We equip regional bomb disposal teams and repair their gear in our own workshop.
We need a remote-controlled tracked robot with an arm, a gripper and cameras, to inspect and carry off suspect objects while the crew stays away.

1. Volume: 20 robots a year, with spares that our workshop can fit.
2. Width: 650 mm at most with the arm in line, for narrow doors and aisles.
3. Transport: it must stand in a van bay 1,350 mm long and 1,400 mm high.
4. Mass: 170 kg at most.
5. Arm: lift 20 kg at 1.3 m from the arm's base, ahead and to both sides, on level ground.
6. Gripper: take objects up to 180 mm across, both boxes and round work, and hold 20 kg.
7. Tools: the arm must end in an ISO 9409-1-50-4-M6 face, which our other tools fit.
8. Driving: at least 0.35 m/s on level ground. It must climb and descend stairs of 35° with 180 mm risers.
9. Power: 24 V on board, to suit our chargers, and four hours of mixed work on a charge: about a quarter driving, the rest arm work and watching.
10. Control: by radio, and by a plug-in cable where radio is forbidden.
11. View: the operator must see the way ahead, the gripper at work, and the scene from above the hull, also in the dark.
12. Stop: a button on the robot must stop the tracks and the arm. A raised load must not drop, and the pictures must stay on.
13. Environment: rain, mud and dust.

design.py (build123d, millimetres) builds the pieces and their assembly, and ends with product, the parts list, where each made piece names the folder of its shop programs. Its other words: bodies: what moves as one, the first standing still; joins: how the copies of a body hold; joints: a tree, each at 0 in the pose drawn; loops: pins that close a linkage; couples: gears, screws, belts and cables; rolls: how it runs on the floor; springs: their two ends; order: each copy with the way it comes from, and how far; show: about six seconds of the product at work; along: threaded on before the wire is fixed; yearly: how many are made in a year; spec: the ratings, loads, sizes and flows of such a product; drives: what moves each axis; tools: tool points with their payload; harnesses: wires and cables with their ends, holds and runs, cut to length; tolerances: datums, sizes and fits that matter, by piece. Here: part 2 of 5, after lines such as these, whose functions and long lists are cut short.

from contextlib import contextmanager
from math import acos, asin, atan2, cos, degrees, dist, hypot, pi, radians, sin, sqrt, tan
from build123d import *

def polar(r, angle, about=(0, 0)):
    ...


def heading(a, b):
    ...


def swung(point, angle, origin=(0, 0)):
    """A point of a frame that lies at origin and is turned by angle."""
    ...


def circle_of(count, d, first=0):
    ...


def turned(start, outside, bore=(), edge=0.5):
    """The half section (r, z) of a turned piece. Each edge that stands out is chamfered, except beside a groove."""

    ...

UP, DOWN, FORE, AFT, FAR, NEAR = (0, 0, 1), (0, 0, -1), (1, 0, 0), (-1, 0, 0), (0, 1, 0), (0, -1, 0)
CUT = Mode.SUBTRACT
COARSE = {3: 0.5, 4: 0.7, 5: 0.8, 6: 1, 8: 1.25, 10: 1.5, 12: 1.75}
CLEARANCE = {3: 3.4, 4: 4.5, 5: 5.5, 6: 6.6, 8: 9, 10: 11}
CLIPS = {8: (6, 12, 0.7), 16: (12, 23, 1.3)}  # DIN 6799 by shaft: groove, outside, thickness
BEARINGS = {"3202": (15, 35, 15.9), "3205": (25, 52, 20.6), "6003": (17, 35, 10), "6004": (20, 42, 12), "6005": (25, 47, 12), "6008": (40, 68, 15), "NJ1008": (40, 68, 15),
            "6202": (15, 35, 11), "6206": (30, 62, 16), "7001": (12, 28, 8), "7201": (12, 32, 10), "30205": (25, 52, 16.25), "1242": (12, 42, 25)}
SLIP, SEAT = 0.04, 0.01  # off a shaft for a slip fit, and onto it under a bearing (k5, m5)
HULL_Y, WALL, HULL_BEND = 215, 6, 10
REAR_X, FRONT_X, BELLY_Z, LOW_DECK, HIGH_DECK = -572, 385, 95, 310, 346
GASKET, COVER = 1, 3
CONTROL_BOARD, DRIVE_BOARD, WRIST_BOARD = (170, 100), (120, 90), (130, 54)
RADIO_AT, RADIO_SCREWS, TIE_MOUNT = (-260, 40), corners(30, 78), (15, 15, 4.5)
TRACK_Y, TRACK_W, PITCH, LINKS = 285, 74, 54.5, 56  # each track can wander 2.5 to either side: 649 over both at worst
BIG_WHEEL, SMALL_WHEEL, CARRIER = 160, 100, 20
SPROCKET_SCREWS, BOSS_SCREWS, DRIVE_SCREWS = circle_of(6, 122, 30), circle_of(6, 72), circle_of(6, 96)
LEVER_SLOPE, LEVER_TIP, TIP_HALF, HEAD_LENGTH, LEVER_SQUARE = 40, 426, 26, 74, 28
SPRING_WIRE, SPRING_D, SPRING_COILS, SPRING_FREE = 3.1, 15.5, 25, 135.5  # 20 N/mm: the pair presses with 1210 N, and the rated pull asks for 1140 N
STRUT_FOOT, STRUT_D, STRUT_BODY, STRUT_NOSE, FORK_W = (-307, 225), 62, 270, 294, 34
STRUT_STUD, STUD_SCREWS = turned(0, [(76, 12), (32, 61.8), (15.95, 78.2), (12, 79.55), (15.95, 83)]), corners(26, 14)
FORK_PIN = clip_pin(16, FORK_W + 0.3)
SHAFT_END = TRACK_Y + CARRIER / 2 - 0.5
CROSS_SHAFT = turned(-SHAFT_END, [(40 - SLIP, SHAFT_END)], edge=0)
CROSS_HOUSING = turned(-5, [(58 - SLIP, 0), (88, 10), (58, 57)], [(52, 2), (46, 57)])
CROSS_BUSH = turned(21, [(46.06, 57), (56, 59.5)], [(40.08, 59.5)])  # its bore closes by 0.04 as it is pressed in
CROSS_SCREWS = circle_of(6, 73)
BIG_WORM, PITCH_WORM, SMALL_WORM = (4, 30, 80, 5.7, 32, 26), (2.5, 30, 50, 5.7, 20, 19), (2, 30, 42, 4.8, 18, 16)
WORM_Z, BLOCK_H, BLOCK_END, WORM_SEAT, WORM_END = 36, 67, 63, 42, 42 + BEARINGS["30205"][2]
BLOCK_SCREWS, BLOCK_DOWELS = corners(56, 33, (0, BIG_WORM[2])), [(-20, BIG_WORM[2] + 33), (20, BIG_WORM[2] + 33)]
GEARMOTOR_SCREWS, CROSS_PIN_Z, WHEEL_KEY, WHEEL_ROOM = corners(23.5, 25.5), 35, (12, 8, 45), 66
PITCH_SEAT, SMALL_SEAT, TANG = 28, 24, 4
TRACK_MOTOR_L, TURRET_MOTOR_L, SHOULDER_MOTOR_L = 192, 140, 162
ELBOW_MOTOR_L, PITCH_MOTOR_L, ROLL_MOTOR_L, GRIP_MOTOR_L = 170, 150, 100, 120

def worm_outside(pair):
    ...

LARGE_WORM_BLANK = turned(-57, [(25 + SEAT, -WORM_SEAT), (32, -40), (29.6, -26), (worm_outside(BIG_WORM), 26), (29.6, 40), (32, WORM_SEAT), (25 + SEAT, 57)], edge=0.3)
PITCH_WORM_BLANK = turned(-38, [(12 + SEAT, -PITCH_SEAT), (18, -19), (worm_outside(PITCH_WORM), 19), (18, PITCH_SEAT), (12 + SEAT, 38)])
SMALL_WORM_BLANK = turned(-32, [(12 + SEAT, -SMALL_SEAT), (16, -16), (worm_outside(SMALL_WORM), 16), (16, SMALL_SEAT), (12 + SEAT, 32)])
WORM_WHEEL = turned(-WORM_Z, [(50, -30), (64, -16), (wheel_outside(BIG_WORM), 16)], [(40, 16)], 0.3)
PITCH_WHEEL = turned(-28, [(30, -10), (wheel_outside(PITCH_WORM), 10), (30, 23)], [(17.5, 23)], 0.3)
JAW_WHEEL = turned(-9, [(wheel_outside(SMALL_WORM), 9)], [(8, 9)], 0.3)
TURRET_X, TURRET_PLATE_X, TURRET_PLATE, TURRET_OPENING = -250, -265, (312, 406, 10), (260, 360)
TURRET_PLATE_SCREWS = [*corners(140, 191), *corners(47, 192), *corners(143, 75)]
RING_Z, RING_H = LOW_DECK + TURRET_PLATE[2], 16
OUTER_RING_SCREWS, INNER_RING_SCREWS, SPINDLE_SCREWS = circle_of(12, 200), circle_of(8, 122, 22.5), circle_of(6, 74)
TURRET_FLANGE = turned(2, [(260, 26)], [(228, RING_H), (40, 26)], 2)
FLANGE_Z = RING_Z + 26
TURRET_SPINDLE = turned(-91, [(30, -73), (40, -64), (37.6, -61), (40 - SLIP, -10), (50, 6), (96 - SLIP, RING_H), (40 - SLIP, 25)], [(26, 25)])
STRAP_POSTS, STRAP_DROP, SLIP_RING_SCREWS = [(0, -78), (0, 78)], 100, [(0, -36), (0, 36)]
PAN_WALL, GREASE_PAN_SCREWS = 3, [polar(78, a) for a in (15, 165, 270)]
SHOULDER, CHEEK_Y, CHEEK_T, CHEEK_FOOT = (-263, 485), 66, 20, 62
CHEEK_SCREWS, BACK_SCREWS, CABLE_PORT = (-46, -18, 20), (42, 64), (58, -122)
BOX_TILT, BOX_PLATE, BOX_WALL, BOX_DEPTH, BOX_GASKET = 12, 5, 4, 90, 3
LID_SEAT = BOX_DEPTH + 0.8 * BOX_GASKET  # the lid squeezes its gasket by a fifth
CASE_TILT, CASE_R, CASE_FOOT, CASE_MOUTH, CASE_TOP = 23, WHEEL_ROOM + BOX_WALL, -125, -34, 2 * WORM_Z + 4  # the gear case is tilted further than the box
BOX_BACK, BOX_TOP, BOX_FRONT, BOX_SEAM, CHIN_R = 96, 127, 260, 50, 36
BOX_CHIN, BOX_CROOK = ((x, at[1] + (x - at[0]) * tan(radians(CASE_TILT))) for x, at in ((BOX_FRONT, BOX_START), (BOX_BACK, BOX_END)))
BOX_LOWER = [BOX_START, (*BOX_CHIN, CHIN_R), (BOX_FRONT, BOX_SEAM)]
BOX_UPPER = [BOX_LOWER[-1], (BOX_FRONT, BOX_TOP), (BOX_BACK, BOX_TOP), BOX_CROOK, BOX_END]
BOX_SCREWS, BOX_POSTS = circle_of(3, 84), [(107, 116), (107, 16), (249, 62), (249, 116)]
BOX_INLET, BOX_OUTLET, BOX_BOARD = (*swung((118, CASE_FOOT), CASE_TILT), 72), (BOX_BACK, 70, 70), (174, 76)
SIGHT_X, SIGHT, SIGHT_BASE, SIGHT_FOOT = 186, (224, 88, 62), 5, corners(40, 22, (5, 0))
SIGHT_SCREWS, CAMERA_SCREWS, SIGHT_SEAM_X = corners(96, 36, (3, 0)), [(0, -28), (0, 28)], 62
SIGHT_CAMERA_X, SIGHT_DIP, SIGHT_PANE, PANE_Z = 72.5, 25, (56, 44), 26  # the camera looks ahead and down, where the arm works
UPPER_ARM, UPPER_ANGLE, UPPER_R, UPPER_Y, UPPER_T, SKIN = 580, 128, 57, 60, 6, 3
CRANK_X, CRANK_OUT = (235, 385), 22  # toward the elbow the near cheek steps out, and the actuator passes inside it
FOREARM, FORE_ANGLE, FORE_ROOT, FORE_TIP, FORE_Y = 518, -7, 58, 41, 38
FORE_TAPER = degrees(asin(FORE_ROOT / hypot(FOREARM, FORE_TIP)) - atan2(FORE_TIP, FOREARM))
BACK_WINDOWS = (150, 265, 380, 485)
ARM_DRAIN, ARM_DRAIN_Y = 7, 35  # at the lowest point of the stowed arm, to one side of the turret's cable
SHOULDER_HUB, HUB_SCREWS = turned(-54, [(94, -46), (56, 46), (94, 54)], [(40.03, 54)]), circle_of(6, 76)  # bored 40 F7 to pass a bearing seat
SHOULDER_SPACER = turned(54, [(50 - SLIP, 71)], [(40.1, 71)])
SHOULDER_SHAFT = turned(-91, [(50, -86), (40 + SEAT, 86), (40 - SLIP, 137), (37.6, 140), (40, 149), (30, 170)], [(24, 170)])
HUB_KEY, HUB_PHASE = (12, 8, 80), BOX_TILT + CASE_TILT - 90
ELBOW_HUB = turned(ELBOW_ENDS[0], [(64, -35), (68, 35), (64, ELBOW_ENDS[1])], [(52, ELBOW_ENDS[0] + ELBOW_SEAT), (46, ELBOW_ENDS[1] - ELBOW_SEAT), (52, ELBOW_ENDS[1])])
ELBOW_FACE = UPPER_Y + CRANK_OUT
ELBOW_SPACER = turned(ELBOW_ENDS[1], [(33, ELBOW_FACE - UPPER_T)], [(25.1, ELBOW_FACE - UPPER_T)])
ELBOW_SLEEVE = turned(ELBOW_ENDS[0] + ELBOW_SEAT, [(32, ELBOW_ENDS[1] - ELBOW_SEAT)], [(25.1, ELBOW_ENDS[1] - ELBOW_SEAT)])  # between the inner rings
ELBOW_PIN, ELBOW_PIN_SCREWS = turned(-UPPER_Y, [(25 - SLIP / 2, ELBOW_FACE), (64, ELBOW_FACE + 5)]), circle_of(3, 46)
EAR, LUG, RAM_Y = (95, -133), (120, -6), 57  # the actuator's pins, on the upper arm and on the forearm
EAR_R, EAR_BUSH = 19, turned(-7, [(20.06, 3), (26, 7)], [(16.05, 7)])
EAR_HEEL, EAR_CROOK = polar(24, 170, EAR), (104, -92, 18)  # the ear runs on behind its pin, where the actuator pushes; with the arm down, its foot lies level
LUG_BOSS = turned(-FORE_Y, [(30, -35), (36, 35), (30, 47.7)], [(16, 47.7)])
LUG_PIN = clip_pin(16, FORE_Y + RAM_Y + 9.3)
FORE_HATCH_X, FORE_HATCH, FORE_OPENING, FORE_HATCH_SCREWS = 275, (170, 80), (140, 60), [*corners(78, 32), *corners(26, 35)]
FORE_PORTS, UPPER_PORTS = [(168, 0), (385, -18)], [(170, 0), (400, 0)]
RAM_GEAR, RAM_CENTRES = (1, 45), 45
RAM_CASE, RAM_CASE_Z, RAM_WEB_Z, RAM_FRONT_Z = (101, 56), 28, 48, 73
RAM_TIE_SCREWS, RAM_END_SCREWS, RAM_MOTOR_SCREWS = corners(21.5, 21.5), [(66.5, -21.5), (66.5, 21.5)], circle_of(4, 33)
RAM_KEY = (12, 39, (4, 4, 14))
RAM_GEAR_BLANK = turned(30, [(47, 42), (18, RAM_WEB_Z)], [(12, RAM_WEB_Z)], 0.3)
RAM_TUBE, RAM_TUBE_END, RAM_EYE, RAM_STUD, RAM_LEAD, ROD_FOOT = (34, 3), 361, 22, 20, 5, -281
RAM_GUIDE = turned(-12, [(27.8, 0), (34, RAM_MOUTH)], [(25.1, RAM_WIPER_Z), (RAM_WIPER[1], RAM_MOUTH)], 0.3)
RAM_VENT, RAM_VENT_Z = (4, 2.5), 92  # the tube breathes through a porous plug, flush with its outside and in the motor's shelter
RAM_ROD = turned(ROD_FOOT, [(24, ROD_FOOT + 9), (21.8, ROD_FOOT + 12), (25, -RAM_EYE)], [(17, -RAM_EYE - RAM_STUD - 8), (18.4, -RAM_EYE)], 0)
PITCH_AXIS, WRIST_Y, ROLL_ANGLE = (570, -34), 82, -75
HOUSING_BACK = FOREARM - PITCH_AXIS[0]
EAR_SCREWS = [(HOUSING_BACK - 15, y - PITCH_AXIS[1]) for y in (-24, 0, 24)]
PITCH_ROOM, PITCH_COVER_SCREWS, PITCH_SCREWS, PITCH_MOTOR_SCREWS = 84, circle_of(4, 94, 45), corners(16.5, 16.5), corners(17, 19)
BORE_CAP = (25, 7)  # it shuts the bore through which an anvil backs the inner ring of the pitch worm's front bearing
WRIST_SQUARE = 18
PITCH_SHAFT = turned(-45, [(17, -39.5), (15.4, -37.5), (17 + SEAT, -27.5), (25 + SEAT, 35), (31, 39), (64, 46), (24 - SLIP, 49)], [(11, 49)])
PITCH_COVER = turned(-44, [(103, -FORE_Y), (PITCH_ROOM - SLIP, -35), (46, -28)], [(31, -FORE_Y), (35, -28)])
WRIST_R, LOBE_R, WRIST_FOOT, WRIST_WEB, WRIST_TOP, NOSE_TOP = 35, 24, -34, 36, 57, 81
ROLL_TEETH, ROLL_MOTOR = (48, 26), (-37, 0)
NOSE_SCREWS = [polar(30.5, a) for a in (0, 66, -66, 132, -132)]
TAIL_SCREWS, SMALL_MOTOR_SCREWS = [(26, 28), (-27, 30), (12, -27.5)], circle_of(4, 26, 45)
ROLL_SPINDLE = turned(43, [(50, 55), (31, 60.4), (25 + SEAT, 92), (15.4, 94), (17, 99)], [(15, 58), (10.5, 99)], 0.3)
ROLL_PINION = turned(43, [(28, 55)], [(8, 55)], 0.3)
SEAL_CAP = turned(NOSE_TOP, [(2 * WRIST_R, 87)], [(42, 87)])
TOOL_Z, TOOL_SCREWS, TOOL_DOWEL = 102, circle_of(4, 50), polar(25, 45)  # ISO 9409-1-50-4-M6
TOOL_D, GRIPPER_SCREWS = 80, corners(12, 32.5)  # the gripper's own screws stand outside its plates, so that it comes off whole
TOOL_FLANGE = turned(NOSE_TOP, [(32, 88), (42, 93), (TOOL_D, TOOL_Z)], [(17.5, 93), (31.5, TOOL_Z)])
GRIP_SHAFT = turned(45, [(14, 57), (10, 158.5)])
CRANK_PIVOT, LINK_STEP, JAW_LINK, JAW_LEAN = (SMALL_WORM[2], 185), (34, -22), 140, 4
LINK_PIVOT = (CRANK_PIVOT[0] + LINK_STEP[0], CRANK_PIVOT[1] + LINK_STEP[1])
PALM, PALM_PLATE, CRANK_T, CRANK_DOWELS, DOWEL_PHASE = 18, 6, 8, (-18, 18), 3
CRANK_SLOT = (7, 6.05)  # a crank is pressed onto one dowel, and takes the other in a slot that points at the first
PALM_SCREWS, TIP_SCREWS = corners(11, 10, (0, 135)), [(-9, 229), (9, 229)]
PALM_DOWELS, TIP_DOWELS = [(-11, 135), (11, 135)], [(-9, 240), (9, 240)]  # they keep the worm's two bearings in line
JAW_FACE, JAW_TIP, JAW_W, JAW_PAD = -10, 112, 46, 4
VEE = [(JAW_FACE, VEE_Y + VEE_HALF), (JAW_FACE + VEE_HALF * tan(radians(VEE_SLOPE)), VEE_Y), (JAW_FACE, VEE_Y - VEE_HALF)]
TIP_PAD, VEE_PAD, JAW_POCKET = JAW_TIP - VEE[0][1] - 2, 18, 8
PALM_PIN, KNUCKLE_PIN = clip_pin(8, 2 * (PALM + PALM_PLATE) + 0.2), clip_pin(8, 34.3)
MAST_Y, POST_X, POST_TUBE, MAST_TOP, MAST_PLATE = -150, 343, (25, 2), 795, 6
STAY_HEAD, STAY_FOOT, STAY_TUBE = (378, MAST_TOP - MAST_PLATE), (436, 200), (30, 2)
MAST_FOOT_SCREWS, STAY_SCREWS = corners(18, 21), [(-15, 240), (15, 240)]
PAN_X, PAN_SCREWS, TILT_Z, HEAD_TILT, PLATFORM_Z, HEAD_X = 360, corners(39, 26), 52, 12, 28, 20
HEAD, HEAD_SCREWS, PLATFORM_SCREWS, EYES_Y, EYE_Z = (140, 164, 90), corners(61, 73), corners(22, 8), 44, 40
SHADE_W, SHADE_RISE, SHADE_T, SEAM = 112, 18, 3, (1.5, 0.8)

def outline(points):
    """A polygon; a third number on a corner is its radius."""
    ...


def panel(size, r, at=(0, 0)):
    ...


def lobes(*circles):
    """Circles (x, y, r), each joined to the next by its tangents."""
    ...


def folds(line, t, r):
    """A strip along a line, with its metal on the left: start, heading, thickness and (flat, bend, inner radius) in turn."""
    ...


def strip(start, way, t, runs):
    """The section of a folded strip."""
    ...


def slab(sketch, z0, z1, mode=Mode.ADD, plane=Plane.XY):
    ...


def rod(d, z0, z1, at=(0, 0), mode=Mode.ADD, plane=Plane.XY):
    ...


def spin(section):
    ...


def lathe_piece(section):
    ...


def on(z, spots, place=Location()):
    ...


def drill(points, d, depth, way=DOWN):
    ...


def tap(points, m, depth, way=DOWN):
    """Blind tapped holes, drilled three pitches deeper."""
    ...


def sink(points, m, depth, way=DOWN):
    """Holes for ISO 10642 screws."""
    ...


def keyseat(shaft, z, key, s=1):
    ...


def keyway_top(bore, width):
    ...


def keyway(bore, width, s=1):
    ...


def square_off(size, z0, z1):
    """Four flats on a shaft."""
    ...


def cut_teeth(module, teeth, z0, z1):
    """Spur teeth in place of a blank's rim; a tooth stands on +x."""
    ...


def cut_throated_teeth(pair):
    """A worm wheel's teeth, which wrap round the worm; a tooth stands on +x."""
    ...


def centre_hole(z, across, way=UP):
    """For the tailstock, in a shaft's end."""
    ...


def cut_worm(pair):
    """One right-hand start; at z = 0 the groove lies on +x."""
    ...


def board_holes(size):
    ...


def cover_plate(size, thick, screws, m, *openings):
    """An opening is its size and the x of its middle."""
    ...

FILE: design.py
def make_tension_spring():
    with BuildPart() as piece:
        rod(SPRING_D, 0, SPRING_FITTED)
        rod(SPRING_D - 2 * SPRING_WIRE, 0, SPRING_FITTED, mode=CUT)
    return piece.part


def make_cross_shaft():
    with BuildPart() as piece:
        spin(CROSS_SHAFT)
        square_off(LEVER_SQUARE, TRACK_Y - CARRIER / 2, SHAFT_END)
        square_off(LEVER_SQUARE, -SHAFT_END, CARRIER / 2 - TRACK_Y)
        for s in (-1, 1):
            tap([(0, 0, s * SHAFT_END)], 10, 19, (0, 0, -s))
    return piece.part


def make_cross_housing():
    with BuildPart() as piece:
        spin(CROSS_HOUSING)
        drill(on(10, CROSS_SCREWS), CLEARANCE[6], 10)
    return piece.part


def make_cross_bush():
    return lathe_piece(CROSS_BUSH)


def make_strut_stud():
    with BuildPart() as piece:
        spin(STRUT_STUD)
        drill(on(0, STUD_SCREWS), 8, 12, UP)
    return piece.part


def make_fork_pin():
    return lathe_piece(FORK_PIN)


# ================================================================ worm drive of turret and shoulder
def make_large_worm():
    with BuildPart() as piece:
        spin(turned(-BIG_WORM[5], [(worm_outside(BIG_WORM), BIG_WORM[5])], edge=0))
        cut_worm(BIG_WORM)
        for s in (-1, 1):
            add(split(lathe_piece(LARGE_WORM_BLANK), Plane((0, 0, s * BIG_WORM[5]), z_dir=(0, 0, s)), mode=Mode.PRIVATE))
        centre_hole(-57, 5)
        drill([(0, 0, 57)], 16, 32)
        drill([(0, 20, CROSS_PIN_Z)], 6, 40, NEAR)
    return piece.part


def make_worm_block():
    """The wheel's axis is z; the block is bolted on at z = 0."""
    centre = BIG_WORM[2]
    face = Location(Plane((BLOCK_END, centre, WORM_Z), x_dir=FAR, z_dir=FORE))
    with BuildPart() as piece:
        slab(panel((2 * BLOCK_END, 80), 8, (0, centre)), 0, BLOCK_H)
        drill([(0, 0, BLOCK_H)], 2 * WHEEL_ROOM, BLOCK_H)
        drill(on(0, [(0, 0)], face), 52, BLOCK_END + WORM_END, AFT)
        drill(on(0, [(0, 0)], face), 40, BLOCK_END + WORM_END + 1, AFT)
        tap(on(0, GEARMOTOR_SCREWS, face), 5, 13, AFT)
        drill(on(BLOCK_H, BLOCK_SCREWS), CLEARANCE[8], BLOCK_H)
        drill(on(BLOCK_H, BLOCK_DOWELS), 6, BLOCK_H)
    return piece.part


# ================================================================ turret
def make_turret_plate():
    t, middle = TURRET_PLATE[2], (TURRET_PLATE_X - TURRET_X, 0)
    with BuildPart() as piece:
        slab(panel(TURRET_PLATE, 16, middle), 0, t)
        drill(on(t, [(0, 0)]), 60, t)
        drill(on(t, TURRET_PLATE_SCREWS, Pos(*middle)), CLEARANCE[6], t)
        sink(on(0, OUTER_RING_SCREWS), 8, t, UP)
        drill(on(t, BLOCK_SCREWS, Rot(0, 0, 90)), 8, t)
        drill(on(t, BLOCK_DOWELS, Rot(0, 0, 90)), 6, t)
        drill(on(t, STRAP_POSTS), 6, t)
        drill(on(t, GREASE_PAN_SCREWS, Rot(0, 0, 90)), 5, t)
    return piece.part


def make_turret_flange():
    with BuildPart() as piece:
        spin(TURRET_FLANGE)
        sink(on(26, INNER_RING_SCREWS), 8, 10)
        sink(on(26, SPINDLE_SCREWS), 8, 10)
        sink([(x, s * (CHEEK_Y + CHEEK_T / 2), RING_H) for x in CHEEK_SCREWS for s in (-1, 1)], 10, 10, UP)
    return piece.part


def make_turret_spindle():
    with BuildPart() as piece:
        spin(TURRET_SPINDLE)
        keyseat(40, -35, WHEEL_KEY)
        drill(on(RING_H, SPINDLE_SCREWS), 8, 10)
    return piece.part


def make_grease_pan():
    """It closes round the turret's worm wheel, against the worm block and the turret plate"""
    with BuildPart() as piece:
        rod(2 * (WHEEL_ROOM + PAN_WALL), 0, BLOCK_H + PAN_WALL)
        rod(55, BLOCK_H, BLOCK_H + 9)
        for at in GREASE_PAN_SCREWS:
            slab(lobes((0, 0, 8), (*at, 8)), 0, 6)
        rod(2 * WHEEL_ROOM, 0, BLOCK_H, mode=CUT)
        slab(panel((200, 80), 0, (0, BIG_WORM[2])), 0, BLOCK_H, CUT)
        drill([(0, 0, BLOCK_H + 9)], 47, 7)
        drill([(0, 0, BLOCK_H + 9)], 34, 9)
        drill(on(6, GREASE_PAN_SCREWS), CLEARANCE[5], 6)
        drill(on(BLOCK_H, BLOCK_SCREWS), 14, PAN_WALL, UP)
    return piece.part


def make_slip_ring_strap():
    with BuildPart() as piece:
        slab(lobes((*STRAP_POSTS[0], 11), (0, 0, 42), (*STRAP_POSTS[1], 11)), 0, 4)
        drill(on(4, [(0, 0)]), 57, 4)
        drill(on(4, STRAP_POSTS), CLEARANCE[6], 4)
        drill(on(4, SLIP_RING_SCREWS), CLEARANCE[5], 4)
    return piece.part


def cheek(head, outer_face):
    """A turret cheek about the shoulder axis; its bearing goes in from outer_face."""
    middle, foot = TURRET_X - SHOULDER[0], FLANGE_Z - SHOULDER[1]
    with BuildPart() as piece:
        slab(outline([(middle - CHEEK_FOOT, foot), (middle + CHEEK_FOOT, foot), *head]), 0, CHEEK_T)
        drill([(0, 0, CHEEK_T)], 62, CHEEK_T)
        drill([(0, 0, outer_face)], 68, 15, DOWN if outer_face else UP)
        tap([(middle + x, foot, CHEEK_T / 2) for x in CHEEK_SCREWS], 10, 23, FAR)
        tap([(middle - CHEEK_FOOT, foot + z, CHEEK_T / 2) for z in BACK_SCREWS], 6, 14, FORE)
    return piece.part


def make_far_cheek():
    return cheek([(75, -90, 30), (40, 49, 45), (-49, 49, 45)], 0)


def make_near_cheek():
    block = Rot(0, 0, BOX_TILT + CASE_TILT + 180)
    with BuildPart() as piece:
        add(cheek([(75, -101, 10), (129, -64, 10), (44, 49, 45), (-49, 49, 45)], CHEEK_T))
        drill(on(CHEEK_T, BLOCK_SCREWS, block), 8, CHEEK_T)
        drill(on(CHEEK_T, BLOCK_DOWELS, block), 6, CHEEK_T)
        drill(on(CHEEK_T, BOX_SCREWS, Rot(0, 0, BOX_TILT)), 5, CHEEK_T)
        drill(on(CHEEK_T, [CABLE_PORT]), 20, CHEEK_T)
    return piece.part


def make_turret_back():
    with BuildPart() as piece:
        slab(panel((2 * (CHEEK_Y + CHEEK_T), 74), 4, (0, 38)), 0, 4)
        drill([(s * (CHEEK_Y + CHEEK_T / 2), z, 4) for s in (-1, 1) for z in BACK_SCREWS], CLEARANCE[6], 4)
    return piece.part


# ================================================================ drive box and turret camera
UPPER_RIM, LOWER_RIM = folds(BOX_UPPER, BOX_WALL, 6), folds(BOX_LOWER, BOX_WALL, 6)


def box_outline():
    mouth = [swung((CASE_R - BOX_WALL, v), CASE_TILT) for v in (CASE_MOUTH, CASE_FOOT)]
    return outline([(*BOX_CHIN, CHIN_R + BOX_WALL), (BOX_FRONT, BOX_TOP, 10), (BOX_BACK, BOX_TOP, 10), (*BOX_CROOK, 6), *mouth])


def case_outline():
    return outline([(-CASE_R, CASE_FOOT, 13), (CASE_R, CASE_FOOT), (CASE_R, CASE_R, CASE_R - 1), (-CASE_R, CASE_R, CASE_R - 1)])


def make_box_back():
    with BuildPart() as piece:
        slab(box_outline() + Rot(0, 0, CASE_TILT) * case_outline(), 0, BOX_PLATE)
        drill(on(BOX_PLATE, [(0, 0)]), 62, BOX_PLATE)
        drill(on(BOX_PLATE, BOX_SCREWS), CLEARANCE[5], BOX_PLATE)
        drill(on(BOX_PLATE, BLOCK_SCREWS, Rot(0, 0, CASE_TILT + 180)), CLEARANCE[8], BOX_PLATE)
        drill(on(BOX_PLATE, BLOCK_DOWELS, Rot(0, 0, CASE_TILT + 180)), CLEARANCE[6], BOX_PLATE)
        drill(on(BOX_PLATE, board_holes(DRIVE_BOARD), Pos(*BOX_BOARD)), 3, BOX_PLATE)
    return piece.part


def make_gear_case():
    room = CASE_R - BOX_WALL
    with BuildPart() as piece:
        slab(case_outline(), BOX_PLATE, CASE_TOP)
        rod(70, CASE_TOP, CASE_TOP + 6)
        slab(outline([(room, CASE_FOOT), (CASE_R, CASE_FOOT), (CASE_R, CASE_MOUTH), (room, CASE_MOUTH)]), CASE_TOP, BOX_DEPTH)
        slab(outline([(s * room, y, r) for s, y, r in ((-1, CASE_FOOT + 4, 9), (1, CASE_FOOT + 4, 9), (1, room, room - 1), (-1, room, room - 1))]), 0, 2 * WORM_Z, CUT)
        slab(panel((20, 63), 0, (CASE_R, -BIG_WORM[2])), 0, 2 * WORM_Z - 4, CUT)
        drill([(0, 0, CASE_TOP + 6)], 47, 7)
        drill([(0, 0, CASE_TOP)], 32, 4)
        drill(on(CASE_TOP, BLOCK_SCREWS, Rot(0, 0, 180)), CLEARANCE[8], 4)
    return piece.part


def make_upper_rim():
    roof = Location(Plane((SIGHT_X, BOX_TOP, (BOX_DEPTH + BOX_WALL) / 2), x_dir=FORE, z_dir=FAR))
    with BuildPart() as piece:
        slab(strip(*UPPER_RIM), BOX_PLATE, BOX_DEPTH)
        drill([BOX_OUTLET], 20, BOX_WALL, FORE)
        drill(on(0, SIGHT_FOOT, roof), 4, BOX_WALL, NEAR)
        drill(on(0, [(5, -18)], roof), 22, BOX_WALL, NEAR)
    return piece.part


def make_lower_rim():
    with BuildPart() as piece:
        slab(strip(*LOWER_RIM), BOX_PLATE, BOX_DEPTH)
        drill([BOX_INLET], 20, BOX_WALL, (*polar(1, CASE_TILT + 90), 0))
    return piece.part


def make_box_post():
    with BuildPart() as piece:
        rod(10, BOX_PLATE, LID_SEAT)
        tap([(0, 0, LID_SEAT)], 5, 10)
    return piece.part


def make_box_gasket():
    with BuildPart() as piece:
        slab(box_outline(), 0, BOX_GASKET)
        with BuildSketch():
            add(box_outline())
            offset(amount=-BOX_WALL)
        extrude(amount=BOX_GASKET, mode=CUT)
    return piece.part


def make_box_lid():
    with BuildPart() as piece:
        slab(box_outline(), 0, COVER)
        drill(on(COVER, BOX_POSTS), CLEARANCE[5], COVER)
    return piece.part


def make_sight_base():
    with BuildPart() as piece:
        slab(panel(SIGHT, 6), 0, SIGHT_BASE)
        drill(on(0, SIGHT_FOOT), CLEARANCE[4], SIGHT_BASE, UP)
        drill(on(0, SIGHT_SCREWS) + on(0, CAMERA_SCREWS, Pos(SIGHT_CAMERA_X, 0)), 4, SIGHT_BASE, UP)
        drill(on(0, [(5, -18)]), 22, SIGHT_BASE, UP)
    return piece.part


def make_sight_hood():
    """The turret camera's hood, with its window in front, eaves behind and a pod for the microphone."""
    length, width, height = SIGHT
    with BuildPart() as piece:
        slab(outline([(-length / 2, 0), (length / 2, 0), (length / 2, height, 10), (-length / 2 - 24, height), (-length / 2 - 24, height - 12)]), -width / 2, width / 2, plane=Plane.XZ)
        fillet([e for e in piece.edges() if abs(e.center().Y) > width / 2 - 1 and e.center().Z > 1 and e.center().X > -length / 2], 6)
        slab(panel((56, 40), 10, (-28, 8)), height, height + 22)
        fillet(piece.edges().group_by(Axis.Z)[-1], 6)
        collar = panel((width + 2, 2 * height + 2), 0) - panel((width - 2 * SEAM[1], 2 * (height - SEAM[1])), 6 - SEAM[1])
        slab(collar, SIGHT_SEAM_X, SIGHT_SEAM_X + SEAM[0], CUT, Plane.YZ)
        slab(panel((length - 8, width - 6), 4, (-1, 0)), 0, height - 4, CUT)
        slab(panel((50, 34), 7, (-28, 8)), 0, height + 18, CUT)
        slab(panel((30, width - 6), 0, (-length / 2 - 15, 0)), 0, height - 4, CUT)
        for play, depth in ((1, 2), (-7, 6)):
            slab(panel((SIGHT_PANE[0] + play, SIGHT_PANE[1] + play), 5, (0, PANE_Z)), length / 2 - depth, length / 2, CUT, Plane.YZ)
        drill([(x, -12, height + 9) for x in (-38, -28, -18)], 3, 4, FAR)  # a membrane behind them keeps the rain out
        for at in SIGHT_SCREWS:
            rod(13, 0, height - 3, at)
        drill(on(height, SIGHT_SCREWS), 8.5, height - 6)
        drill(on(6, SIGHT_SCREWS), CLEARANCE[4], 6)
    return piece.part


def make_sight_window():
    with BuildPart() as piece:
        slab(panel(SIGHT_PANE, 5), 0, 2)
    return piece.part


# ================================================================ upper arm and forearm
UPPER_WEB = ((UPPER_ARM - 25, UPPER_R), 180, SKIN, [(UPPER_ARM - 25, 180, UPPER_R - SKIN), (375, 0, 0)])
CRANK_LINE = [(-UPPER_R - 3, 0), (CRANK_X[0], 0), (CRANK_X[1], CRANK_OUT), (UPPER_ARM + UPPER_R + 3, CRANK_OUT)]
CRANKED_CHEEK = folds(CRANK_LINE, UPPER_T, HULL_BEND)
FORE_FLANK = sqrt(FOREARM ** 2 + FORE_TIP ** 2 - FORE_ROOT ** 2)
FORE_WEB = ((FOREARM, FORE_TIP), 180 - FORE_TAPER, SKIN, [(FORE_FLANK, 180 + 2 * FORE_TAPER, FORE_ROOT - SKIN), (FORE_FLANK, 0, 0)])


def make_near_arm_cheek():
    top = CRANK_OUT + UPPER_T
    with BuildPart() as piece:
        slab(lobes((0, 0, UPPER_R), (UPPER_ARM, 0, UPPER_R)), 0, top)
        slab(outline([(-12, -45), polar(EAR_R, 216, EAR_HEEL), polar(EAR_R, 10, EAR), EAR_CROOK, (230, -45)]), 0, top)
        slab(lobes((*EAR_HEEL, EAR_R), (*EAR, EAR_R)), 0, top)
        slab(strip(*CRANKED_CHEEK), -200, 200, Mode.INTERSECT, Plane.XZ)
        for at, d in (((0, 0), 50), (EAR, 20), ((UPPER_ARM, 0), 25)):
            drill(on(top, [at]), d, top)
        sink(on(UPPER_T, HUB_SCREWS), 8, UPPER_T)
        drill(on(top, ELBOW_PIN_SCREWS, Pos(UPPER_ARM, 0)), 5, UPPER_T)
    return piece.part


def make_far_arm_cheek():
    with BuildPart() as piece:
        slab(lobes((0, 0, UPPER_R), (UPPER_ARM, 0, UPPER_R)), 0, UPPER_T)
        for x, d in ((0, 50), (UPPER_ARM, 25)):
            drill([(x, 0, UPPER_T)], d, UPPER_T)
        sink(on(0, HUB_SCREWS), 8, UPPER_T, UP)
        for at in UPPER_PORTS:
            slab(panel((70, 32), 14, at), 0, UPPER_T, CUT)
    return piece.part


def make_upper_arm_web():
    with BuildPart() as piece:
        slab(strip(*UPPER_WEB), UPPER_T - UPPER_Y, ELBOW_FACE - UPPER_T)
        slab(Pos(0, UPPER_Y - UPPER_T) * outline([*CRANK_LINE[:3], (CRANK_LINE[0][0], CRANK_OUT)]), -200, 200, CUT, Plane.XZ)
        for x in BACK_WINDOWS:
            slab(panel((76, 50), 20, (x, 0)), -UPPER_R, 0, CUT, Plane.XZ)
        slab(panel((50, 30), 12, (338, 0)), 0, UPPER_R, CUT, Plane.XZ)  # the elbow motor's cable
        drill([(0, 0, -ARM_DRAIN_Y)], ARM_DRAIN, UPPER_R + 1, (*polar(1, 270 - UPPER_ANGLE), 0))
    return piece.part


def make_shoulder_hub():
    with BuildPart() as piece:
        spin(SHOULDER_HUB)
        for s in (-1, 1):
            keyway(40, HUB_KEY[0], s)
            drill(on(s * 54, HUB_SCREWS, Rot(0, 0, UPPER_ANGLE - HUB_PHASE)), 8, 8, (0, 0, -s))
    return piece.part


def make_shoulder_spacer():
    return lathe_piece(SHOULDER_SPACER)


def make_shoulder_shaft():
    with BuildPart() as piece:
        spin(SHOULDER_SHAFT)
        for s in (-1, 1):
            keyseat(40, 0, HUB_KEY, s)
            keyseat(40, CHEEK_Y + CHEEK_T + 25, WHEEL_KEY, s)
    return piece.part


def make_ear_bush():
    return lathe_piece(EAR_BUSH)


def make_near_forearm_side():
    with BuildPart() as piece:
        rod(2 * FORE_ROOT, 0, SKIN)
        slab(outline([polar(FORE_ROOT, FORE_TAPER - 90), (FOREARM, -FORE_TIP), (FOREARM, FORE_TIP), polar(FORE_ROOT, 90 - FORE_TAPER)]), 0, SKIN)
        drill(on(SKIN, [(0, 0)]), 64.3, SKIN)
        drill(on(SKIN, [LUG]), 30.3, SKIN)
        drill(on(SKIN, EAR_SCREWS, Pos(*PITCH_AXIS)), CLEARANCE[6], SKIN)
    return piece.part


def make_far_forearm_side():
    with BuildPart() as piece:
        add(make_near_forearm_side())
        slab(panel(FORE_OPENING, 6, (FORE_HATCH_X, 0)), 0, SKIN, CUT)
        drill(on(SKIN, FORE_HATCH_SCREWS, Pos(FORE_HATCH_X, 0)), 3, SKIN)
        drill(on(SKIN, FORE_PORTS), 20, SKIN)
    return piece.part


def make_forearm_web():
    with BuildPart() as piece:
        slab(strip(*FORE_WEB), SKIN - FORE_Y, FORE_Y - SKIN)
    return piece.part


def make_forearm_hatch():
    with BuildPart() as piece:
        add(cover_plate(FORE_HATCH, COVER, FORE_HATCH_SCREWS, 3))
        drill(on(COVER, board_holes(WRIST_BOARD)), 3, COVER)
    return piece.part


def make_forearm_hatch_gasket():
    return cover_plate(FORE_HATCH, GASKET, FORE_HATCH_SCREWS, 3, (FORE_OPENING, 0))


def make_elbow_hub():
    return lathe_piece(ELBOW_HUB)

def make_elbow_spacer():
    return lathe_piece(ELBOW_SPACER)


def make_elbow_sleeve():
    return lathe_piece(ELBOW_SLEEVE)


def make_elbow_pin():
    with BuildPart() as piece:
        spin(ELBOW_PIN)
        sink(on(ELBOW_FACE + 5, ELBOW_PIN_SCREWS), 5, 5)
        tap([(0, 0, -UPPER_Y)], 10, 20, UP)
    return piece.part


def make_lug_boss():
    return lathe_piece(LUG_BOSS)


def make_lug_pin():
    return lathe_piece(LUG_PIN)


# ================================================================ elbow actuator: z along the screw, x toward the motor
def make_ram_clevis():
    with BuildPart() as piece:
        slab(panel(RAM_CASE, 7, (RAM_CENTRES / 2, 0)), 20, RAM_CASE_Z)
        for s in (-1, 1):
            slab(outline([(-15, 20), (-15, -15, 14), (15, -15, 14), (15, 20)]), *sorted((s * 7.2, s * FORK_W / 2)), plane=Plane.YZ)
        drill([(FORK_W / 2, 0, 0)], 16, FORK_W, AFT)
        drill([(0, 0, RAM_CASE_Z)], 22, 4.5)
        drill(on(RAM_CASE_Z, RAM_TIE_SCREWS + RAM_END_SCREWS), CLEARANCE[5], 8)
    return piece.part


def make_ram_case():
    axes = [(0, 0), (RAM_CENTRES, 0)]
    with BuildPart() as piece:
        slab(panel(RAM_CASE, 7, (RAM_CENTRES / 2, 0)), RAM_CASE_Z, RAM_FRONT_Z)
        drill(on(RAM_CASE_Z, axes), 49, 15, UP)
        drill(on(RAM_FRONT_Z, axes), 42, RAM_FRONT_Z - RAM_WEB_Z)
        drill(on(RAM_WEB_Z, axes[:1]), 33, 5)
        drill(on(RAM_WEB_Z, axes[1:]), 20, 5)
        sink(on(RAM_WEB_Z - 5, RAM_MOTOR_SCREWS, Pos(RAM_CENTRES, 0)), 4, 5, UP)
        drill(on(RAM_FRONT_Z, RAM_TIE_SCREWS), CLEARANCE[5], RAM_FRONT_Z - RAM_CASE_Z)
        tap(on(RAM_CASE_Z, RAM_END_SCREWS), 5, 10, UP)
    return piece.part


def make_ram_gear():
    with BuildPart() as piece:
        spin(RAM_GEAR_BLANK)
        cut_teeth(*RAM_GEAR, 30, 42)
        keyway(12, 4)
    return piece.part


def make_ram_flange():
    with BuildPart() as piece:
        slab(panel((RAM_CASE[1], RAM_CASE[1]), 7), 0, 8)
        drill([(RAM_CENTRES, 0, 8)], 44, 8)
        drill([(0, 0, 8)], RAM_TUBE[0] + 0.3, 8)
        drill(on(8, RAM_TIE_SCREWS), 5, 8)
    return piece.part


def tube(size, z0, z1):
    with BuildPart() as piece:
        rod(size[0], z0, z1)
        rod(size[0] - 2 * size[1], z0, z1, mode=CUT)
    return piece.part


def make_ram_tube():
    with BuildPart() as piece:
        add(tube(RAM_TUBE, RAM_FRONT_Z + 1, RAM_TUBE_END))
        drill([(0, 0, RAM_VENT_Z)], RAM_VENT[0], RAM_TUBE[0], FORE)
    return piece.part


def make_ram_guide():
    return lathe_piece(RAM_GUIDE)


def make_ram_rod():
    with BuildPart() as piece:
        spin(RAM_ROD)
        drill([(0, 0, -RAM_EYE)], 20, RAM_STUD + 3)  # M20 x 1.5
    return piece.part


# ================================================================ wrist
def make_pitch_housing():
    top, r = FORE_TIP - PITCH_AXIS[1], -HOUSING_BACK
    back = Location(Plane((-r, PITCH_WORM[2], 0), x_dir=FAR, z_dir=AFT))
    with BuildPart() as piece:
        slab(outline([(-r, top), (-r, -r, 44), (r, -r, r - 1), (r, top, 14)]), -FORE_Y, FORE_Y)
        for s in (-1, 1):
            slab(outline([(-r, -2), (-r, 70), (-r - 28, 70, 5), (-r - 28, -2, 5)]), *sorted((s * 24, s * (FORE_Y - SKIN))))
        drill([(0, 0, -FORE_Y)], PITCH_ROOM, FORE_Y + 22, UP)
        drill([(0, 0, -FORE_Y)], 47, FORE_Y + 35, UP)
        drill([(0, 0, FORE_Y)], 41, 3)
        drill(on(0, [(0, 0)], back), 32, r + PITCH_SEAT + 10, FORE)
        drill(on(0, [(0, 0)], back), BORE_CAP[0], 2 * r, FORE)
        tap(on(0, PITCH_MOTOR_SCREWS, back), 4, 9, FORE)
        tap(on(-FORE_Y, PITCH_COVER_SCREWS), 4, 8, UP)
        drill(on(FORE_Y, EAR_SCREWS), 6, 2 * FORE_Y)
    return piece.part


def make_pitch_cover():
    with BuildPart() as piece:
        spin(PITCH_COVER)
        drill(on(-FORE_Y, PITCH_COVER_SCREWS), CLEARANCE[4], 6)
    return piece.part


def make_pitch_shaft():
    with BuildPart() as piece:
        spin(PITCH_SHAFT)
        square_off(WRIST_SQUARE, -28, 23)
        sink(on(39, PITCH_SCREWS), 6, 7, UP)
    return piece.part


def slotted_worm(blank, pair):
    """A tang drives it by the slot in its lower end."""
    foot = blank[0][0][1]
    with BuildPart() as piece:
        spin(blank)
        cut_worm(pair)
        slab(panel((20, TANG + SLIP), 0), foot, foot + 6, CUT)
    return piece.part


def make_pitch_worm():
    return slotted_worm(PITCH_WORM_BLANK, PITCH_WORM)


def make_small_worm():
    return slotted_worm(SMALL_WORM_BLANK, SMALL_WORM)


def wrist_outline():
    with BuildSketch() as sketch:
        add(lobes((0, 0, WRIST_R), (*ROLL_MOTOR, LOBE_R)))
        add(lobes((*ROLL_MOTOR, LOBE_R), (-26, 28, 8), (26, 28, 8), (0, 0, WRIST_R)))
    return sketch.sketch


def motor_room():
    """Room for both wrist motors, with a channel for their leads."""
    with BuildSketch() as sketch:
        add(lobes((0, 0, 19.5), (*ROLL_MOTOR, 18.5)))
        add(lobes((0, 0, 9), (0, 21, 9), (-30, 9, 9)))
    return sketch.sketch


def make_wrist_body():
    flank = Location(Plane((0, 36, 0), x_dir=FORE, z_dir=FAR))
    with BuildPart() as piece:
        slab(wrist_outline(), WRIST_FOOT, WRIST_TOP)
        slab(motor_room(), WRIST_FOOT, WRIST_WEB, CUT)
        for at, d in (((0, 0), 52), (ROLL_MOTOR, 35)):
            drill(on(WRIST_TOP, [at]), d, WRIST_TOP - WRIST_WEB - 5)
            drill(on(WRIST_WEB + 5, [at]), 16, 5)
            sink(on(WRIST_WEB + 5, SMALL_MOTOR_SCREWS, Pos(*at)), 3, 5)
        drill(on(0, [(0, 0)], flank), 24, 3.5, NEAR)
        drill(on(0, [(0, 0)], flank), 14, 14, NEAR)
        tap(on(0, PITCH_SCREWS, flank), 6, 11, NEAR)
        tap(on(WRIST_TOP, NOSE_SCREWS), 4, 12)
        tap(on(WRIST_FOOT, TAIL_SCREWS), 4, 9, UP)
    return piece.part


def make_wrist_nose():
    with BuildPart() as piece:
        slab(wrist_outline(), WRIST_TOP, NOSE_TOP)
        drill([(0, 0, NOSE_TOP)], 52, BEARINGS["3205"][2])
        drill([(0, 0, NOSE_TOP)], 45, NOSE_TOP - WRIST_TOP)
        drill(on(NOSE_TOP, NOSE_SCREWS), CLEARANCE[4], NOSE_TOP - WRIST_TOP)
    return piece.part


def make_wrist_tail():
    with BuildPart() as piece:
        slab(wrist_outline(), WRIST_FOOT - 5, WRIST_FOOT)
        slab(lobes((0, 21, 12), (*ROLL_MOTOR, 21), (0, 0, 22)), -70, WRIST_FOOT - 5)
        slab(lobes((0, 0, 22), (0, 21, 12)), -90, WRIST_FOOT - 5)
        slab(motor_room(), -67, WRIST_FOOT, CUT)
        slab(lobes((0, 0, 19.5), (0, 21, 9)), -87, WRIST_FOOT, CUT)
        drill(on(WRIST_FOOT, TAIL_SCREWS), CLEARANCE[4], 5)
    return piece.part


def make_seal_cap():
    with BuildPart() as piece:
        spin(SEAL_CAP)
        sink(on(87, NOSE_SCREWS), 4, 6)
    return piece.part


def make_roll_spindle():
    with BuildPart() as piece:
        spin(ROLL_SPINDLE)
        cut_teeth(1, ROLL_TEETH[0], 43, 55)
        square_off(WRIST_SQUARE, NOSE_TOP, 93)
    return piece.part


def make_roll_pinion():
    with BuildPart() as piece:
        spin(ROLL_PINION)
        cut_teeth(1, ROLL_TEETH[1], 43, 55)
        keyway(8, 3)
    return piece.part


def make_tool_flange():
    with BuildPart() as piece:
        spin(TOOL_FLANGE)
        slab(panel((WRIST_SQUARE, WRIST_SQUARE), 0), NOSE_TOP, TOOL_Z, CUT)
        drill(on(TOOL_Z, [*TOOL_SCREWS, *GRIPPER_SCREWS, TOOL_DOWEL]), 6, 9)
    return piece.part


def tang(z0, z1):
    for s in (-1, 1):
        slab(panel((20, 10), 0, (0, s * (5 + TANG / 2))), z0, z1, CUT)


def make_grip_shaft():
    with BuildPart() as piece:
        spin(GRIP_SHAFT)
        slab(panel((20, TANG + SLIP), 0), 45, 52, CUT)
        tang(152.5, 159)
    return piece.part


# ================================================================ gripper
def make_palm_block():
    top = CRANK_PIVOT[1] - SMALL_SEAT
    with BuildPart() as piece:
        rod(31.5 - SLIP, TOOL_Z - 2.5, TOOL_Z)
        rod(TOOL_D, TOOL_Z, TOOL_Z + 8)
        slab(panel((2 * PALM, 2 * PALM), 2), TOOL_Z + 8, top)
        drill([(0, 0, top)], 28, 8)
        drill([(0, 0, top)], 22, 10)
        drill([(0, 0, top)], 10.5, 70)
        drill(on(TOOL_Z + 8, GRIPPER_SCREWS), CLEARANCE[6], 8)
        drill(on(TOOL_Z, [TOOL_DOWEL]), 6, 5, UP)
        drill([(x, PALM, z) for x, z in PALM_SCREWS + PALM_DOWELS], 5, 2 * PALM, NEAR)
    return piece.part


def make_tip_block():
    foot = CRANK_PIVOT[1] + SMALL_SEAT
    with BuildPart() as piece:
        slab(panel((34, 2 * PALM), 2), foot, 247)
        drill([(0, 0, foot)], 28, 8, UP)
        drill([(0, 0, foot)], 22, 10, UP)
        drill([(x, PALM, z) for x, z in TIP_SCREWS + TIP_DOWELS], 5, 2 * PALM, NEAR)
    return piece.part


def make_palm_plate():
    half = [(24, 117, 8), (86, 151, 12), (86, 176, 12), (58, 232, 24), (18, 250, 10)]
    with BuildPart() as piece:
        slab(outline(half + [(-x, y, r) for x, y, r in half[::-1]]), 0, PALM_PLATE)
        drill([(s * x, y, PALM_PLATE) for x, y in (CRANK_PIVOT, LINK_PIVOT) for s in (-1, 1)], 8, PALM_PLATE)
        drill(on(PALM_PLATE, PALM_SCREWS + TIP_SCREWS), CLEARANCE[5], PALM_PLATE)
        drill(on(PALM_PLATE, PALM_DOWELS + TIP_DOWELS), 5, PALM_PLATE)
    return piece.part


def make_jaw_crank():
    with BuildPart() as piece:
        slab(lobes((CRANK_DOWELS[0], 0, 8), (CRANK_DOWELS[1], 0, 11), (60, 0, 9), (JAW_LINK, 0, 9)), 0, CRANK_T)
        drill([(x, 0, CRANK_T) for x in (0, JAW_LINK)], 8, CRANK_T)
        drill([(CRANK_DOWELS[1], 0, CRANK_T)], 6, CRANK_T)
        with BuildSketch(), Locations((CRANK_DOWELS[0], 0)):
            SlotOverall(*CRANK_SLOT)
        extrude(amount=CRANK_T, mode=CUT)
    return piece.part


def make_jaw_link():
    with BuildPart() as piece:
        slab(lobes((0, 0, 10), (JAW_LINK, 0, 10)), -17, 17)
        for x0, x1 in ((-20, 62), (JAW_LINK - 42, JAW_LINK + 20)):
            slab(panel((x1 - x0, 19), 6, ((x0 + x1) / 2, 0)), -10, 10, CUT, Plane.XZ)
        drill([(x, 0, 17) for x in (0, JAW_LINK)], 8, 34)
    return piece.part


def make_jaw():
    with BuildPart() as piece:
        slab(outline([(JAW_FACE, -6, 8), (45, -41, 10), (47, 14), (JAW_FACE, 14)]), -8.8, 8.8)
        slab(outline([(JAW_FACE, 14), (47, 14), (6, JAW_TIP, 4), (JAW_FACE, JAW_TIP), VEE[0], (*VEE[1], 9), VEE[2]]), -JAW_W / 2, JAW_W / 2)
        slab(panel((72, 18), 6, (62, 0)), JAW_POCKET, 50, CUT, Plane.YZ)
        drill(on(9, [(0, 0), LINK_STEP]), 8, 18)
    return piece.part


def make_palm_pin():
    return lathe_piece(PALM_PIN)


def make_knuckle_pin():
    return lathe_piece(KNUCKLE_PIN)


def pad(length):
    with BuildPart() as piece:
        slab(panel((length, JAW_W - 2), 3), 0, JAW_PAD)
    return piece.part


def make_jaw_pad():
    return pad(TIP_PAD)


def make_vee_pad():
    return pad(VEE_PAD)


# ================================================================ mast
STAY_LEAN, STAY_LENGTH = heading(STAY_FOOT, STAY_HEAD) - 90, dist(STAY_FOOT, STAY_HEAD)
STAY_ANGLE = folds([(FRONT_X, 255), (FRONT_X, STAY_FOOT[1] - MAST_PLATE), (STAY_FOOT[0] + 24, STAY_FOOT[1] - MAST_PLATE)], MAST_PLATE, HULL_BEND)


def make_mast_post():
    return tube(POST_TUBE, HIGH_DECK + MAST_PLATE, MAST_TOP - MAST_PLATE)


def make_mast_stay():
    length, rise = STAY_LENGTH, 20 * tan(radians(STAY_LEAN))
    with BuildPart() as piece:
        add(tube(STAY_TUBE, -10, length + 10))
        slab(outline([(-20, rise), (20, -rise), (20, length - rise), (-20, length + rise)]), -20, 20, Mode.INTERSECT, Plane.XZ)
    return piece.part


def make_mast_foot():
    with BuildPart() as piece:
        slab(panel((52, 58), 6), 0, MAST_PLATE)
        drill(on(MAST_PLATE, [(0, 0)]), 20, MAST_PLATE)
        drill(on(MAST_PLATE, MAST_FOOT_SCREWS), CLEARANCE[6], MAST_PLATE)
    return piece.part


def make_mast_top():
    with BuildPart() as piece:
        slab(panel((94, 68), 6), 0, MAST_PLATE)
        drill(on(MAST_PLATE, [(POST_X - PAN_X, 0)]), 20, MAST_PLATE)
        drill(on(MAST_PLATE, PAN_SCREWS), 5, MAST_PLATE)
    return piece.part


def make_stay_bracket():
    with BuildPart() as piece:
        slab(strip(*STAY_ANGLE), -36, 36, plane=Plane.XZ)
        drill([(FRONT_X, y, z) for y, z in STAY_SCREWS], CLEARANCE[6], MAST_PLATE, FORE)
        drill([(STAY_FOOT[0], 0, STAY_FOOT[1])], CLEARANCE[6], MAST_PLATE)  # drain
    return piece.part


def make_head_base():
    with BuildPart() as piece:
        slab(panel(HEAD, 10), 0, 4)
        drill(on(4, HEAD_SCREWS) + on(4, PLATFORM_SCREWS, Pos(-HEAD_X, 0)), CLEARANCE[4], 4)
        for s in (-1, 1):
            drill(on(4, CAMERA_SCREWS, Pos(36, s * EYES_Y)), 4, 4)
        drill(on(4, [(-HEAD_X, 0)]), 18, 4)
    return piece.part


def make_head_hood():
    """Camera and lamp side by side. A bowed sun shade stands off the roof, and a seam runs down the back."""
    length, width, height = HEAD
    bow = lambda drop: outline([(8 - length / 2 + 4 * drop, height - 1), (length / 2 - 6 - drop, height - 1), (length / 2 - 30, height + SHADE_RISE - drop, 40 - drop)])
    with BuildPart() as piece:
        slab(panel(HEAD, 10), 0, height)
        fillet(piece.edges().group_by(Axis.Z)[-1], 6)
        slab(bow(0) - bow(SHADE_T), -SHADE_W / 2, SHADE_W / 2, plane=Plane.XZ)
        slab(panel((length - 8, width - 6), 7, (-1, 0)), 0, height - 4, CUT)
        slab(panel((2 * SEAM[1], SEAM[0]), 0, (-length / 2, 0)), 0, height, CUT)
        for at in HEAD_SCREWS:
            rod(14, 0, 20, at)
        drill(on(0, HEAD_SCREWS), 3.2, 14, UP)
        eyes = [(length / 2, s * EYES_Y, EYE_Z) for s in (-1, 1)]
        drill(eyes, 52, 2, AFT)
        drill(eyes, 44, 6, AFT)
    return piece.part


def make_head_window():
    with BuildPart() as piece:
        rod(51, 0, 2)
    return piece.part


# ================================================================ bought parts
SCREW_HEADS = {  # across and high, by thread
    "Cap": ("ISO4762", {3: (5.5, 3), 4: (7, 4), 5: (8.5, 5), 6: (10, 6), 8: (13, 8), 10: (16, 10)}),
    "Button": ("ISO7380", {3: (5.7, 1.65), 4: (7.6, 2.2), 5: (9.5, 2.75), 6: (10.5, 3.3), 8: (14, 4.4)}),
    "Sunk": ("ISO10642", {m: (2.24 * m, 0.62 * m) for m in COARSE})}


def hexagon(across):
    return outline(circle_of(6, across / cos(pi / 6)))


def screw(kind, m, length):
    d, h = SCREW_HEADS[kind][1][m]
    head = {"Cap": [(m / 2, 0), (d / 2, 0), (d / 2, 0.9 * h), (0.45 * d, h)], "Sunk": [(m / 2, -h), (d / 2, 0)],
            "Button": [(m / 2, 0), (d / 2, 0), (0.45 * d, 0.45 * h), (0.26 * d, h)]}[kind]
    top = head[-1][1]
    with BuildPart() as piece:
        spin(([(m / 2, -length), *head], [(0, -length), (0, top)]))
        slab(hexagon((0.8 if kind == "Cap" else 0.62) * m), top - 0.55 * h, top, CUT)
    return piece.part


def tapping_screw():
    return lathe_piece(turned(-13, [(4.2, 0), (8, 3.1)]))


def hexagon_screw(m, length, across, height):
    with BuildPart() as piece:
        rod(m, -length, 0)
        slab(hexagon(across), 0, height)
    return piece.part


def nut(m, across, height):
    with BuildPart() as piece:
        slab(hexagon(across), 0, height)
        rod(m, 0, height, mode=CUT)
    return piece.part


def lock_insert_nut():
    with BuildPart() as piece:
        add(nut(12, 18, 10.8))
        spin(([(8.45, 10.8), (8.45, 13), (7.2, 14.4)], [(6, 10.8), (6, 14.4)]))
    return piece.part


def lock_nut(m, d, height):
    with BuildPart() as piece:
        spin(turned(0, [(d, height)], [(m, height)]))
        drill(on(height, circle_of(4, d)), 4, height)
    return piece.part


def ring(bore, d, width):
    return lathe_piece(turned(0, [(d, width)], [(bore, width)], 0.3))


def lip_seal(bore, d, width):
    return lathe_piece(turned(0, [(d, width)], [(bore + 4, width - 1.5), (bore, width)], 0.3))


def sealing_cap(d, width):
    with BuildPart() as piece:
        spin(turned(0, [(d, width)]))
        drill([(0, 0, 0)], d - 4, width - 1.5, UP)
    return piece.part


def grommet(sheet, cable):
    return lathe_piece(turned(-2, [(25, 0), (20, sheet), (22.5, sheet + 2)], [(cable, sheet + 2)]))


def tie_mount():
    with BuildPart() as piece:
        slab(panel(TIE_MOUNT, 2), 0, 1.2)
        slab(panel((9, 6), 1), 0, TIE_MOUNT[2])
        slab(panel((5, 8), 0), 1.2, TIE_MOUNT[2] - 1.3, CUT)
    return piece.part


def micro_fit(columns, at, out):
    """The mouth of a Micro-Fit socket in a bought unit."""
    slab(panel((3 * columns + 1.3, 7.3), 0), -6, 0, CUT, Plane(at, x_dir=FORE if out[2] else UP, z_dir=out))


def dowel(d, length):
    return lathe_piece(turned(0, [(d, length)], edge=0.6))


def key(size):
    with BuildPart() as piece:
        slab(lobes(*[(s * (size[2] - size[0]) / 2, 0, size[0] / 2) for s in (-1, 1)]), 0, size[1])
    return piece.part


def e_clip(shaft):
    groove, d, thick = CLIPS[shaft]
    with BuildPart() as piece:
        rod(d, 0, thick)
        rod(groove, 0, thick, mode=CUT)
        slab(panel((d, 0.88 * groove), 0, (-d / 2, 0)), 0, thick, CUT)
    return piece.part


def spacer(m, across, length, stud):
    with BuildPart() as piece:
        slab(hexagon(across), 0, length)
        rod(m, -stud, 0)
        drill([(0, 0, length)], m, 2 * m)
    return piece.part


def inner_ring(code):
    bore, d, width = BEARINGS[code]
    return ring(bore, bore + 0.32 * (d - bore), width)


def outer_ring(code):
    """With its balls and its seals, which lie a little below the faces."""
    bore, d, width = BEARINGS[code]
    land = d - 0.25 * (d - bore)
    return lathe_piece(turned(0, [(d, width)], [(land, 0.4), (bore + 0.32 * (d - bore) + 0.1, width - 0.4), (land, width)], 0.3))


def slewing_outer_ring():
    with BuildPart() as piece:
        spin(turned(0, [(220, RING_H - 1)], [(158, 4), (164.1, 12), (158, RING_H - 1)], 0))
        drill(on(0, OUTER_RING_SCREWS), 8, 13, UP)
    return piece.part


def slewing_inner_ring():
    with BuildPart() as piece:
        spin(turned(1, [(157, 4.05), (164, 11.95), (157, RING_H)], [(96, RING_H)], 0))
        drill(on(RING_H, INNER_RING_SCREWS), 8, 13)
    return piece.part


def worm_wheel():
    with BuildPart() as piece:
        spin(WORM_WHEEL)
        for s in (-1, 1):
            slab(lobes((0, 0, 47)) - lobes((0, 0, 32)), *sorted((s * 6, s * 16)), CUT)
            keyway(40, WHEEL_KEY[0], s)
        cut_throated_teeth(BIG_WORM)
    return piece.part


def pitch_wheel():
    with BuildPart() as piece:
        spin(PITCH_WHEEL)
        for s in (-1, 1):
            slab(lobes((0, 0, 29)) - lobes((0, 0, 15)), *sorted((s * 4, s * 10)), CUT)
        slab(panel((WRIST_SQUARE, WRIST_SQUARE), 0), -30, 30, CUT)
        cut_throated_teeth(PITCH_WORM)
    return piece.part


def jaw_wheel():
    with BuildPart() as piece:
        spin(JAW_WHEEL)
        drill(on(9, [polar(r, DOWEL_PHASE) for r in CRANK_DOWELS]), 6, 18)
        cut_throated_teeth(SMALL_WORM)
    return piece.part


def track_gearmotor():
    with BuildPart() as piece:
        spin(turned(-TRACK_MOTOR_L, [(74, -160), (98, -78), (82, -14), (110, 0), (62 - SLIP, 5)], edge=1))
        drill([(0, 0, 5)], 54, 5)
        drill([(0, 0, 0)], 34.1, 38)
        drill([(0, 0, -34)], 40.1, 4.2)
        drill(on(0, DRIVE_SCREWS), 6, 14)
    return piece.part


def track_gearmotor_sleeve():
    with BuildPart() as piece:
        spin(turned(-38.1, [(40, -34.1), (34, 3)], [(20, 3)]))
        keyway(20, 6)
    return piece.part


def motor_case(steps, length, shaft):
    """Brake and encoder, motor and gearhead in a row, with the room for the output shaft. The face is at z = 0."""
    spin(turned(-length, steps, edge=1))
    drill([(0, 0, 20)], shaft + 0.1, 34)
    drill([(0, 0, -10)], shaft + 4.1, 4.2)


def motor_shaft(d, length):
    spin(turned(-14.1, [(d + 4, -10.1), (d, length)]))


def worm_gearmotor(length, motor, gearhead):
    """motor is the motor's diameter, and gearhead the gearhead's length."""
    with BuildPart() as piece:
        slab(panel((62, 62), 4) - lobes((0, 0, 20)), -8, 0)
        motor_case([(48, 22 - length), (motor, -gearhead), (60, 0), (52 - SLIP, BLOCK_END - WORM_END)], length, 16)
        drill([(0, 0, 6)], 44, 3)
        drill(on(0, GEARMOTOR_SCREWS), CLEARANCE[5], 8)
    return piece.part


def worm_gearmotor_shaft():
    with BuildPart() as piece:
        motor_shaft(16, 36)
        drill([(0, 10, BLOCK_END - CROSS_PIN_Z)], 6, 20, NEAR)
    return piece.part


def elbow_gearmotor():
    with BuildPart() as piece:
        motor_case([(38, -138), (40, -70), (42 - SLIP, 0)], ELBOW_MOTOR_L, 12)
        drill(on(0, RAM_MOTOR_SCREWS), 4, 8)
    return piece.part


def keyed_motor_shaft(d, length, width):
    with BuildPart() as piece:
        motor_shaft(d - SLIP, length)
        slab(panel((4, width), 0, (keyway_top(d, width) - 2.2, 0)), length - 11, length - 1)
    return piece.part


def pitch_gearmotor():
    pilot = -HOUSING_BACK - PITCH_SEAT - 10
    with BuildPart() as piece:
        slab(panel((43, 46), 4) - lobes((0, 0, 12)), -5, 0)
        motor_case([(36, 26 - PITCH_MOTOR_L), (40, -62), (42, 0), (32 - SLIP, pilot)], PITCH_MOTOR_L, 12)
        drill([(0, 0, pilot)], 26, 2)
        drill(on(0, PITCH_MOTOR_SCREWS), CLEARANCE[4], 5)
    return piece.part


def tang_shaft(d, length):
    with BuildPart() as piece:
        motor_shaft(d, length)
        tang(length - 7.5, length)
    return piece.part


def wrist_gearmotor(length, d, shaft):
    with BuildPart() as piece:
        motor_case([(28, 20 - length), (32, -48), (d, 0)], length, shaft)
        drill(on(0, SMALL_MOTOR_SCREWS), 3, 7)
    return piece.part


def ball_screw():
    with BuildPart() as piece:
        spin(turned(24.5, [(10, 30.5), (12, RAM_WEB_Z), (12 + SEAT, RAM_FRONT_Z), (20, 76), (16, 340)]))
        keyseat(*RAM_KEY)
    return piece.part


def ball_nut():
    return lathe_piece(turned(ROD_FOOT - 30, [(27.8, ROD_FOOT + 11)], [(16.1, ROD_FOOT), (24, ROD_FOOT + 11)]))


def rod_end():
    with BuildPart() as piece:
        rod(34, -9, 9, plane=Plane.YZ)
        spin(turned(-RAM_EYE - RAM_STUD, [(20, -RAM_EYE), (25, -RAM_EYE + 6), (17, -12)]))
        drill([(9, 0, 0)], 16, 18, AFT)
    return piece.part


def ram_vent():
    return lathe_piece(turned(-RAM_VENT[1], [(RAM_VENT[0] + 0.03, 0)], edge=0.2))


def strut_body():
    """The actuator's case: motor, brake and gearhead at the foot, then the ball screw inside the hollow rod."""
    with BuildPart() as piece:
        rod(32, -8, 8, plane=Plane.YZ)
        spin(turned(12, [(15, 20), (STRUT_D, STRUT_BODY), (36, STRUT_NOSE)], edge=4))
        drill([(8, 0, 0)], 16, 16, AFT)
        drill([(0, 0, STRUT_NOSE)], 20.1, 20)
        drill([(0, 0, STRUT_NOSE - 20)], 28.1, 190)
    return piece.part


def strut_rod():
    with BuildPart() as piece:
        spin(turned(-281.5, [(28, -266.5), (20, -66)]))
        slab(outline([(-14, -71, 4), (14, -71, 4), (14, 14, 13), (-14, 14, 13)]), -FORK_W / 2, FORK_W / 2, plane=Plane.YZ)
        slab(panel((CARRIER + 0.6, 40), 0), -62, 20, CUT)
        drill([(FORK_W / 2, 0, 0)], 16, FORK_W, AFT)
    return piece.part
